Subject: Heating block for 96-well PCR plates

Hello,

Our laboratory customers use our dry block heaters to hold many small samples at one steady temperature. They now ask for a passive heating block insert that takes one skirted 96-well PCR plate, or loose 0.2 ml tubes and strips of eight. We expect to sell 500 a year.

The heater has a 250 W plate of 96 × 152 mm in a bay 40 mm deep. It normally holds two blocks side by side, each 95 × 76 × 51 mm. You may use both places, but stay within their combined outline and height. Please keep the insert under 2 kg. Users must be able to lift it out by hand, without a tool, once it has cooled.

The plates are 127.76 × 85.48 mm, ±0.25 mm, and 16.06 mm high, with at least 111 × 75 mm inside the skirt. Well pitch is 9 mm, and A1 lies 14.38 and 11.24 mm from the plate's edges. Our supplier holds the wells within 0.13 mm. Plate wells and tubes share a 17° included cone, 11 mm long and 6.0 mm across at the shoulder. A 150 µl fill must lie below the heated surface. After a firm 10 N press, the plate should come out between finger and thumb with under 10 N.

The heater controls from a loose probe, 3.0 mm bare or 3.2 mm coated, which needs 25 mm of immersion.

Working range is 5 K above room to 120 °C, and the cut-out acts at 150 °C. Warm-up from 20 to 120 °C should take under 20 minutes. Users clean with mild detergent and 70% ethanol, and some will autoclave at 121 °C.

We have our own machining and sheet-metal shops, and regular suppliers for castings, extrusions, mouldings, rubber, surface finishing and electronics.

Regards,
Product manager, laboratory heating

**Design reasoning**

**One plate across two places**

The plate is 127.76 mm long and one heater place is 76 mm, so I need both places. I could make two half-blocks with six columns of wells each. Their joint would then run under the plate, the 9 mm pitch would depend on how the halves happen to stand, and the probe would read only one of them. One solid block of 152 × 95 × 51 mm avoids all three.

The heat has to cross from the heater's plate with only the block's weight pressing. The 34 mm of metal I can leave under the wells resists little: 0.034 m / (167 W/mK × 0.0144 m²) = 0.014 K/W. An air film of 0.05 mm over the same area costs 0.05 × 10⁻³ / (0.03 × 0.0144) = 0.12 K/W, about eight times as much. So the underside stays flat and unbroken, and I ask for 0.05 mm flatness. Pockets underneath would speed the warm-up but give away contact area.

For material I compare copper and aluminium. The shape holds about 642 cm³. In copper that is 5.8 kg, far over the 2 kg limit. In aluminium 6061-T6 it is about 1.7 kg. Its heat capacity is 1.7 × 0.9 = 1.5 kJ/K, so 250 W needs about 10 minutes for 100 K before losses. Hollowing is not needed.

**Letting the cones land first**

A vessel takes heat well only where its cone touches metal. In a straight 6.4 mm hole a tube would hang by its cap, with about 1.8 mm of air round its tip. I give each well the tube's own 17° cone. It has a chamfered 6.4 mm mouth, starts its taper 1 mm below the face and narrows to a 3 mm drilled relief, 15.5 mm deep at the drill's point. The 6.0 mm shoulder settles 1 + 0.2 / tan 8.5° = 2.3 mm down and the tip 13.3 mm down, more than 1.5 mm clear of the bottom.

With a 0.3 mm tube wall, about 125 µl lies in the cone and about 50 µl in the 2.3 mm above it. That covers the 150 µl fill. A deeper cone would cover more, but it would bring the plate's deck down onto the metal before the cones seat.

The skirt must not land first either. On a flat-topped block it would, so the wells stand in an island with a channel round it. The island is 110 × 74 mm, which leaves 0.5 mm a side inside the smallest skirt. Half the plate's length tolerance and the well error can take 0.125 + 0.13 = 0.255 mm of that, which is more than the 0.25 mm beside a 110.5 mm island. It rises 15.5 mm from the channel floor. With a deck about 1 mm thick, the plate is 15.06 mm deep inside, so the skirt always hangs about 0.4 mm further off the floor than the deck does off the island.

I could stop there and let the island guide the plate. But the skirt's inside is given only as a minimum, while its outside is toleranced, so I put a rim round the outside. The island is 1.5 mm below the rim, which puts the skirt further inside the rim before the tips reach the wells.

Microplate nests usually run from 128.3 to 128.6 mm long and 86.1 to 86.4 mm wide. I go wider still, to 129.6 × 87 mm, because the rim should guide and the cones should centre, hot as well as cold. On the longest plate, 128.01 mm, the far edge lies 128.01 − 14.38 − 49.5 = 64.13 mm from the middle of the well pattern, and the supplier's well error can add 0.13 mm. A 128.6 mm nest has its wall at 64.30 mm, which would leave 0.04 mm. But polypropylene grows about 0.1 mm per metre and kelvin, several times as fast as aluminium. Over 100 K the plate's end gains 64 × 100 × (0.1 − 0.024) / 1000 = 0.49 mm. That makes 64.13 + 0.13 + 0.49 = 64.75 mm, and my wall stands at 64.80 mm. Across the plate it makes 42.99 + 0.13 + 0.33 = 43.45 mm, with the wall at 43.50 mm. Round 6 mm reliefs at the nest's corners keep a cutter's radius from catching the plate's corners.

**Probe, fingers and the edge of the bay**

The bay hides the lower 40 mm of the sides, so the probe comes in from above. With the nest central, each end wall would be 11.2 mm thick. A probe hole would fit, with under 4 mm of metal on each side, but marking would not have much room. I shift the nest 7 mm instead. One end becomes an 18.2 mm land with room for the hole and for marking, and it gives the user a side to remember. The other end wall is down to 4.2 mm.

The hole's 4.2 mm mouth tapers to a 3.4 mm bore, so there is no ledge to stop the probe. The bore runs to 30 mm below the top, level with metal 13 mm under the wells. Play is 0.4 mm on the bare probe and 0.2 mm on the coated one.

Two opposed notches, 25 mm wide, open the long walls for finger and thumb. Cut down to the channel floor they would drain it, but 6 mm below the bay's edge, so a spill could run into the heater. I end them 8 mm above the channel floor. That is 2 mm above the bay's edge and leaves 9 mm of height for the fingertips. Up to there the channel holds (129.6 × 87 − 110 × 74) × 8 / 1000 = 25 ml, and still 15 ml round a skirt 3 mm thick. A full plate holds 96 × 0.15 = 14.4 ml.

The block stands 11 mm proud of the bay. Lifting 17 N by smooth ends at a friction of 0.3 takes 17 / (2 × 0.3) = 28 N of squeeze. A groove across each end face, 3 mm wide and 1 mm deep, gives the fingertips a lip to bear under. It lies 3 mm below the top, clear of the bay. The lip's edge is broken by 0.2 mm only, to keep most of the ledge.

**Cutting it from bar**

At 500 a year I compare a casting with milling from solid. A casting would still need its base, nest and 96 wells machined, and casting alloys rich in silicon conduct less well and anodise unevenly. A sawn blank of 100 × 60 × 156 mm is 936 cm³, and about two thirds of it stays in the part. I mill it.

The first set-up faces the base and cuts the sides. The second does everything that opens upwards, and a slotting cutter then runs the grooves from the side. The channel is 6.5 mm wide at its narrowest and 17 mm deep, which a 5 mm end mill can reach. The wells are drilled first, then their cones are finished with a taper reamer or with small ball mills spiralling down. The drilled relief means that no finishing cutter works on its own centre at the bottom. Most edges get a 0.5 mm chamfer. Then 15 µm of sealed anodise goes on against wear and cleaning, with the rack marks kept off the base.

Nothing is bought in and nothing is joined. The user sets the block in the heater, drops in the probe and loads the closed plate.

**Check against the brief**

- **Outline and height:** met at nominal size, 152 × 95 × 51 mm, with nothing to spare. The machining tolerance must go downwards and allow for the oxide.
- **Mass:** met, about 1.7 kg.
- **Warm-up under 20 minutes:** to be tested. It is about 10 minutes without losses.
- **Plate fit:** met cold at the rim at nominal size, 64.13 + 0.13 = 64.26 mm against 64.80 mm. Not shown at 120 °C: the 0.05 mm to spare on the largest plate with wells 0.13 mm off is gone if polypropylene grows by 0.11 instead of 0.1 mm per metre and kelvin. The plate maker's figure must settle the nest's size. The hot fit is to be tested, and so is the fit of the smallest skirt over the island. The shortest plate can stand (129.6 − 127.51) / 2 = 1.05 mm off centre, while the island's gap and chamfer take up 0.5 + 0.5 = 1 mm, so its skirt can catch on the island's top. The island needs a 1 mm chamfer before release, and then the test.
- **150 µl below the surface:** met, about 175 µl with a 0.3 mm wall.
- **Loose tubes and strips of eight:** met, with the tube's own cone in every well and eight wells to a column at 9 mm.
- **Plate out with under 10 N:** to be tested. At a friction of 0.3 a cone lets go at (0.3 − 0.149) / (0.3 + 0.149), or a third of its seating force. That makes about 4 N with the plate's weight, too little to lift the 17 N block with it.
- **Probe:** met, 30 mm of immersion against 25 mm.
- **Lifting by hand:** to be tested. The hold is only 1 mm deep.
- **120 °C, and 150 °C at cut-out:** met for the metal, as 6061-T6 is aged at about 160 °C or more. The oxide may craze finely.
- **Cleaning:** detergent and ethanol met; repeated autoclaving to be tested. Bleach and alkali must be kept off.
- **500 a year:** suits milling; not costed.

There are weak spots left:

- The deck should clear the island by about 0.5 mm, but perhaps only 0.1 mm with the thinnest plate walls. This needs trying with real plates. If a deck touches, the cones must start higher.
- Another supplier's longest plate, with all its wells 0.35 mm off, would clear the rim when cold, but at 120 °C it would meet it by 64.13 + 0.35 + 0.49 − 64.80 = 0.17 mm and ride high. Whether such plates must fit is to be asked of the buyer; if so, the nest must grow by at least that much on every side.
- Behind the groove, the thin end wall is 1.7 mm at the corner reliefs. Half the lift, 8.5 N, stresses it by only a few N/mm².
- The channel has no drain, so it must be tipped out after washing. A spill larger than it holds can still run over the notch floors into the heater, as can a full plate's if the skirt is somewhat thicker than 3 mm. The buyer has yet to say if the heater stands this; if not, the notch floors must rise.
- Nothing stops a plate going in turned by 180°. The land must be marked for column 12, which isn't in the model yet.

design.py (build123d, millimetres) builds the pieces and their assembly, and ends with product, the parts list, where each made piece names the folder of its shop programs. Its other words: bodies: what moves as one, the first standing still; order: each copy with the way it comes from, and how far; part_of: the larger machine; yearly: how many are made in a year; spec: the ratings, loads, sizes and flows of such a product.

FILE: design.py
"""Double heating block for one 96-well PCR plate: one piece of anodised aluminium."""
from math import radians, tan

from build123d import *


# Body: fills the places of two standard heat blocks of 95 x 76 x 51
LENGTH, WIDTH, HEIGHT = 152, 95, 51
EDGE = 0.5  # chamfer on edges and mouths

# Nest for a plate of 127.76 x 85.48 (ANSI/SLAS 1), with room for its growth at 120 C: the rim only guides, the wells centre
NEST_X = -7
NEST_L, NEST_W, NEST_DEPTH = 129.6, 87, 17
RELIEF_D, RELIEF_INSET, RELIEF_BLEND = 6, 1.5, 1
NOTCH_W = 25
NOTCH_RISE = 8  # of a notch's floor over the channel's: above the heater's edge, so that the channel holds a spill
SILL_L, SILL_R = 22, 1.5  # the chamfers on a notch's floor run out short of its walls

# Island: enters a skirt of 111 x 75 inside
ISLAND_L, ISLAND_W, ISLAND_R, ISLAND_DROP = 110, 74, 3, 1.5

# Wells for 0.2 ml PCR tubes, in the 96-well pattern (ANSI/SLAS 4); a fill of up to 150 microlitres lies below the metal
COLUMNS, ROWS, PITCH = 12, 8, 9
WELL_D = 6.4
WELL_DEPTH = 15.5
CONE_ANGLE = 17  # the tube's included cone
CONE_START = 1  # below the face; lower, a plate's deck would land before its cones
TIP_D = 3  # drilled relief in which the tube's tip hangs free
DRILL_POINT = 140

# Hole for the heater's sensor of 3 to 3.2, which needs 25 of immersion
PROBE_X, PROBE_MOUTH_D = 63.5, 4.2
PROBE_D, PROBE_DEPTH = 3.4, 30  # close bore, into which a cone like the wells' leads the sensor

# Lifting grooves in both end faces
GROOVE_DROP, GROOVE_W, GROOVE_DEPTH = 3, 3, 1
LIP_BREAK = 0.2  # on the upper lips, under which the fingers bear

FLOOR_Z = HEIGHT - NEST_DEPTH
NOTCH_Z = FLOOR_Z + NOTCH_RISE
ISLAND_Z = HEIGHT - ISLAND_DROP
LIP_Z = HEIGHT - GROOVE_DROP
GROOVE_Z = LIP_Z - GROOVE_W
RELIEF_X, RELIEF_Y = NEST_L / 2 - RELIEF_INSET, NEST_W / 2 - RELIEF_INSET
SILL_Y = WIDTH / 2 - EDGE + SILL_R
SILL_IN_Y = NEST_W / 2 + EDGE - SILL_R
CONE_SLOPE = tan(radians(CONE_ANGLE / 2))


def cone_depth(mouth, diameter):
    """How far below the face a hole's cone has narrowed from its mouth to this diameter."""
    return CONE_START + (mouth - diameter) / 2 / CONE_SLOPE


def point_length(diameter):
    """Length of a drill's point."""
    return diameter / 2 / tan(radians(DRILL_POINT / 2))


def outline(length):
    """The body's plan, with its corners broken."""
    with BuildSketch() as plan:
        Rectangle(length, WIDTH)
        chamfer(plan.vertices(), EDGE)
    return plan.sketch


def coned_hole(mouth, bore, depth):
    """A chamfered mouth, a cone, and a drilled bore to this depth with the drill's point below it."""
    with BuildPart() as hole:
        with BuildSketch(Plane.XZ):
            Polygon((0, 0), (0, -depth - point_length(bore)), (bore / 2, -depth), (bore / 2, -cone_depth(mouth, bore)),
                    (mouth / 2, -CONE_START), (mouth / 2, -EDGE), (mouth / 2 + EDGE, 0), align=None)
        revolve(axis=Axis.Z)
    return hole.part


def make_block():
    plan, waist = outline(LENGTH), outline(LENGTH - 2 * GROOVE_DEPTH)
    well = coned_hole(WELL_D, TIP_D, WELL_DEPTH - point_length(TIP_D))
    probe = coned_hole(PROBE_MOUTH_D, PROBE_D, PROBE_DEPTH)
    with BuildPart() as block:
        # Solid base that spreads the heat
        extrude(plan, FLOOR_Z)

        # Rim round the nest, with blended corner reliefs and two finger notches
        with BuildSketch(Plane.XY.offset(FLOOR_Z)) as rim:
            add(plan)
            with Locations((NEST_X, 0)):
                Rectangle(NEST_L, NEST_W, mode=Mode.SUBTRACT)
                Rectangle(NOTCH_W, WIDTH, mode=Mode.SUBTRACT)
                with GridLocations(2 * RELIEF_X, 2 * RELIEF_Y, 2, 2):
                    Circle(RELIEF_D / 2, mode=Mode.SUBTRACT)
            arcs, lines = (rim.edges().filter_by(kind).vertices() for kind in (GeomType.CIRCLE, GeomType.LINE))
            fillet([v for v in arcs if v in lines], RELIEF_BLEND)
            chamfer(rim.vertices().filter_by(lambda v: abs(v.X - NEST_X) < NOTCH_W), EDGE)
        extrude(amount=NEST_DEPTH)

        # Sills that close the notches up to their floors, lapping into the walls
        with BuildSketch(Plane.XY.offset(FLOOR_Z)):
            with Locations((NEST_X, 0)):
                Rectangle(2 * NOTCH_W, WIDTH)
                Rectangle(2 * NOTCH_W, NEST_W, mode=Mode.SUBTRACT)
        extrude(amount=NOTCH_RISE)

        # Island
        with BuildSketch(Plane.XY.offset(FLOOR_Z)):
            with Locations((NEST_X, 0)):
                RectangleRounded(ISLAND_L, ISLAND_W, ISLAND_R)
        extrude(amount=ISLAND_Z - FLOOR_Z)

        # Edges of the underside, the island, the rim and the notches' floors
        for z in (0, ISLAND_Z, HEIGHT):
            chamfer(block.edges().filter_by_position(Axis.Z, z, z), EDGE)
        with BuildSketch(Plane.XY.offset(NOTCH_Z)):
            with Locations((NEST_X, -SILL_Y), (NEST_X, -SILL_IN_Y), (NEST_X, SILL_IN_Y), (NEST_X, SILL_Y)):
                SlotCenterToCenter(SILL_L, 2 * SILL_R)
        extrude(amount=-EDGE, taper=45, mode=Mode.SUBTRACT)

        # Lifting grooves
        with BuildSketch(Plane.XY.offset(GROOVE_Z)):
            add(plan)
            add(waist, mode=Mode.SUBTRACT)
        extrude(amount=GROOVE_W, mode=Mode.SUBTRACT)
        lips = block.edges().filter_by(Axis.Y).filter_by_position(Axis.Z, LIP_Z, LIP_Z).group_by(Axis.X)
        chamfer(lips[0] + lips[-1], LIP_BREAK)

        # Wells and probe hole
        with Locations((NEST_X, 0, ISLAND_Z)):
            with GridLocations(PITCH, PITCH, COLUMNS, ROWS):
                add(well, mode=Mode.SUBTRACT)
        with Locations((PROBE_X, 0, HEIGHT)):
            add(probe, mode=Mode.SUBTRACT)
    return block.part


if __name__ == "__main__":
    assembly = Compound(children=[
        Location() * make_block(),  # Block-1
    ])

# Handling, in newtons and millimetres
WEIGHT, PLATE_WEIGHT, TUBE_WEIGHT = 17, 0.5, 0.003
BAY_DEPTH = 40  # of the heater: the block stands 11 proud, with its grooves in the open
PLATE_TRAVEL = 15  # from the rim to the seat
TUBE_D, TUBE_CONE = 6, 11  # a 0.2 ml tube's shoulder, and the length of the cone below it
TUBE_TRAVEL = round(cone_depth(WELL_D, TUBE_D) + TUBE_CONE, 1)
PLATE_PRESS, TUBE_PRESS = 10, 1  # the hand's press, which all the vessel's cones share
CONE_RATE, FRICTION = 5, 0.3  # of one polypropylene cone in its well; the rate is along the axis
LET_GO = (FRICTION - CONE_SLOPE) / (FRICTION + CONE_SLOPE)  # share of its seating force that frees a cone
GRIP = [LENGTH / 2 - GROOVE_DEPTH, 0, GROOVE_Z + GROOVE_W / 2]
NEST = [NEST_X, 0, ISLAND_Z]
WELL_A1 = [NEST_X - (COLUMNS - 1) * PITCH / 2, (ROWS - 1) * PITCH / 2, ISLAND_Z]


def seating(travel, cones, weight, press):
    """The hand's force on a vessel that sinks by its weight and is pressed home."""
    give = (press + weight) / (cones * CONE_RATE)
    return [[0, -weight], [round(travel - give, 2), -weight], [travel, press]]


def freeing(travel, cones, weight, press):
    """The hand's force on a vessel that was seated with this press and is pulled out."""
    give, peak = (press + weight) / (cones * CONE_RATE), weight + LET_GO * (press + weight)
    return [[0, weight], [round(LET_GO * give, 2), round(peak, 1)], [round(give, 2), weight], [travel, weight]]


PLATE = COLUMNS * ROWS, PLATE_WEIGHT, PLATE_PRESS
TUBE = 1, TUBE_WEIGHT, TUBE_PRESS

product = {
    "name": "96-well PCR plate heating block",
    "yearly": 500,
    "part_of": "dry block heater",
    "pieces": {"Block": {"folder": "block", "material": "aluminium 6061-T6", "finish": "grey anodised aluminium"}},
    "bodies": {"block": ["Block-1"]},
    "order": [{"put": ["Block-1"]}],
    "spec": {
        "size": [LENGTH, WIDTH, HEIGHT],
        "grams": 1734,
        "mates": [["Block-1", "SBS nest"], ["Block-1", "wells 96"], ["Block-1", "pitch 9"], ["Block-1", "tube 0.2 hole"]],
        "wetted": ["Block-1"],  # by spills and cleaning only: the sample stays in its vessel
        "meets": ["water", "ethanol", "autoclave"],
        "range_c": [5, 150],  # it works up to 120, and must outlast the heater's cut-out at 150
        # Travel from where the mates first meet, or from the seat on the way out; the hand's force along its way.
        # The hand's press, the cone's rate and friction and the weights of plate, tube and probe are assumed
        "acts": [
            {"act": "set block in heater", "mate": "block bay", "from": 0, "to": BAY_DEPTH, "grip": "Block-1", "at": GRIP,
             "by": ["weight"], "curve": [[0, -WEIGHT], [BAY_DEPTH, -WEIGHT]], "source": "worked"},
            {"act": "probe in hole", "mate": "temperature probe 3", "from": 0, "to": PROBE_DEPTH, "hold": "Block-1",
             "at": [PROBE_X, 0, HEIGHT], "by": ["weight", "rubbing in the bore"],
             "curve": [[0, -0.2], [PROBE_DEPTH - 0.5, -0.1], [PROBE_DEPTH, 1]], "source": "worked"},
            {"act": "plate in nest", "mate": "SBS plate", "from": 0, "to": PLATE_TRAVEL, "hold": "Block-1", "at": NEST,
             "by": ["weight", "96 cones seating"], "curve": seating(PLATE_TRAVEL, *PLATE), "source": "worked"},
            {"act": "plate out of nest", "mate": "SBS plate", "from": 0, "to": 20, "hold": "Block-1", "at": NEST,
             "by": ["weight", "96 cones sticking"], "curve": freeing(20, *PLATE), "source": "worked"},
            {"act": "tube in hole", "mate": "tube 0.2", "from": 0, "to": TUBE_TRAVEL, "hold": "Block-1", "at": WELL_A1,
             "by": ["cone seating"], "curve": seating(TUBE_TRAVEL, *TUBE), "source": "worked"},
            {"act": "tube from hole", "mate": "tube 0.2", "from": 0, "to": TUBE_TRAVEL, "hold": "Block-1", "at": WELL_A1,
             "by": ["cone sticking"], "curve": freeing(TUBE_TRAVEL, *TUBE), "source": "worked"},
            {"act": "probe from hole", "mate": "temperature probe 3", "from": 0, "to": PROBE_DEPTH, "hold": "Block-1",
             "at": [PROBE_X, 0, HEIGHT], "by": ["weight", "rubbing in the bore"],
             "curve": [[0, 0.3], [PROBE_DEPTH, 0.2]], "source": "worked"},
            {"act": "lift", "mate": "block bay", "from": 0, "to": BAY_DEPTH, "grip": "Block-1", "at": GRIP,
             "by": ["weight"], "curve": [[0, WEIGHT], [BAY_DEPTH, WEIGHT]], "source": "worked"},
        ],
    },
}
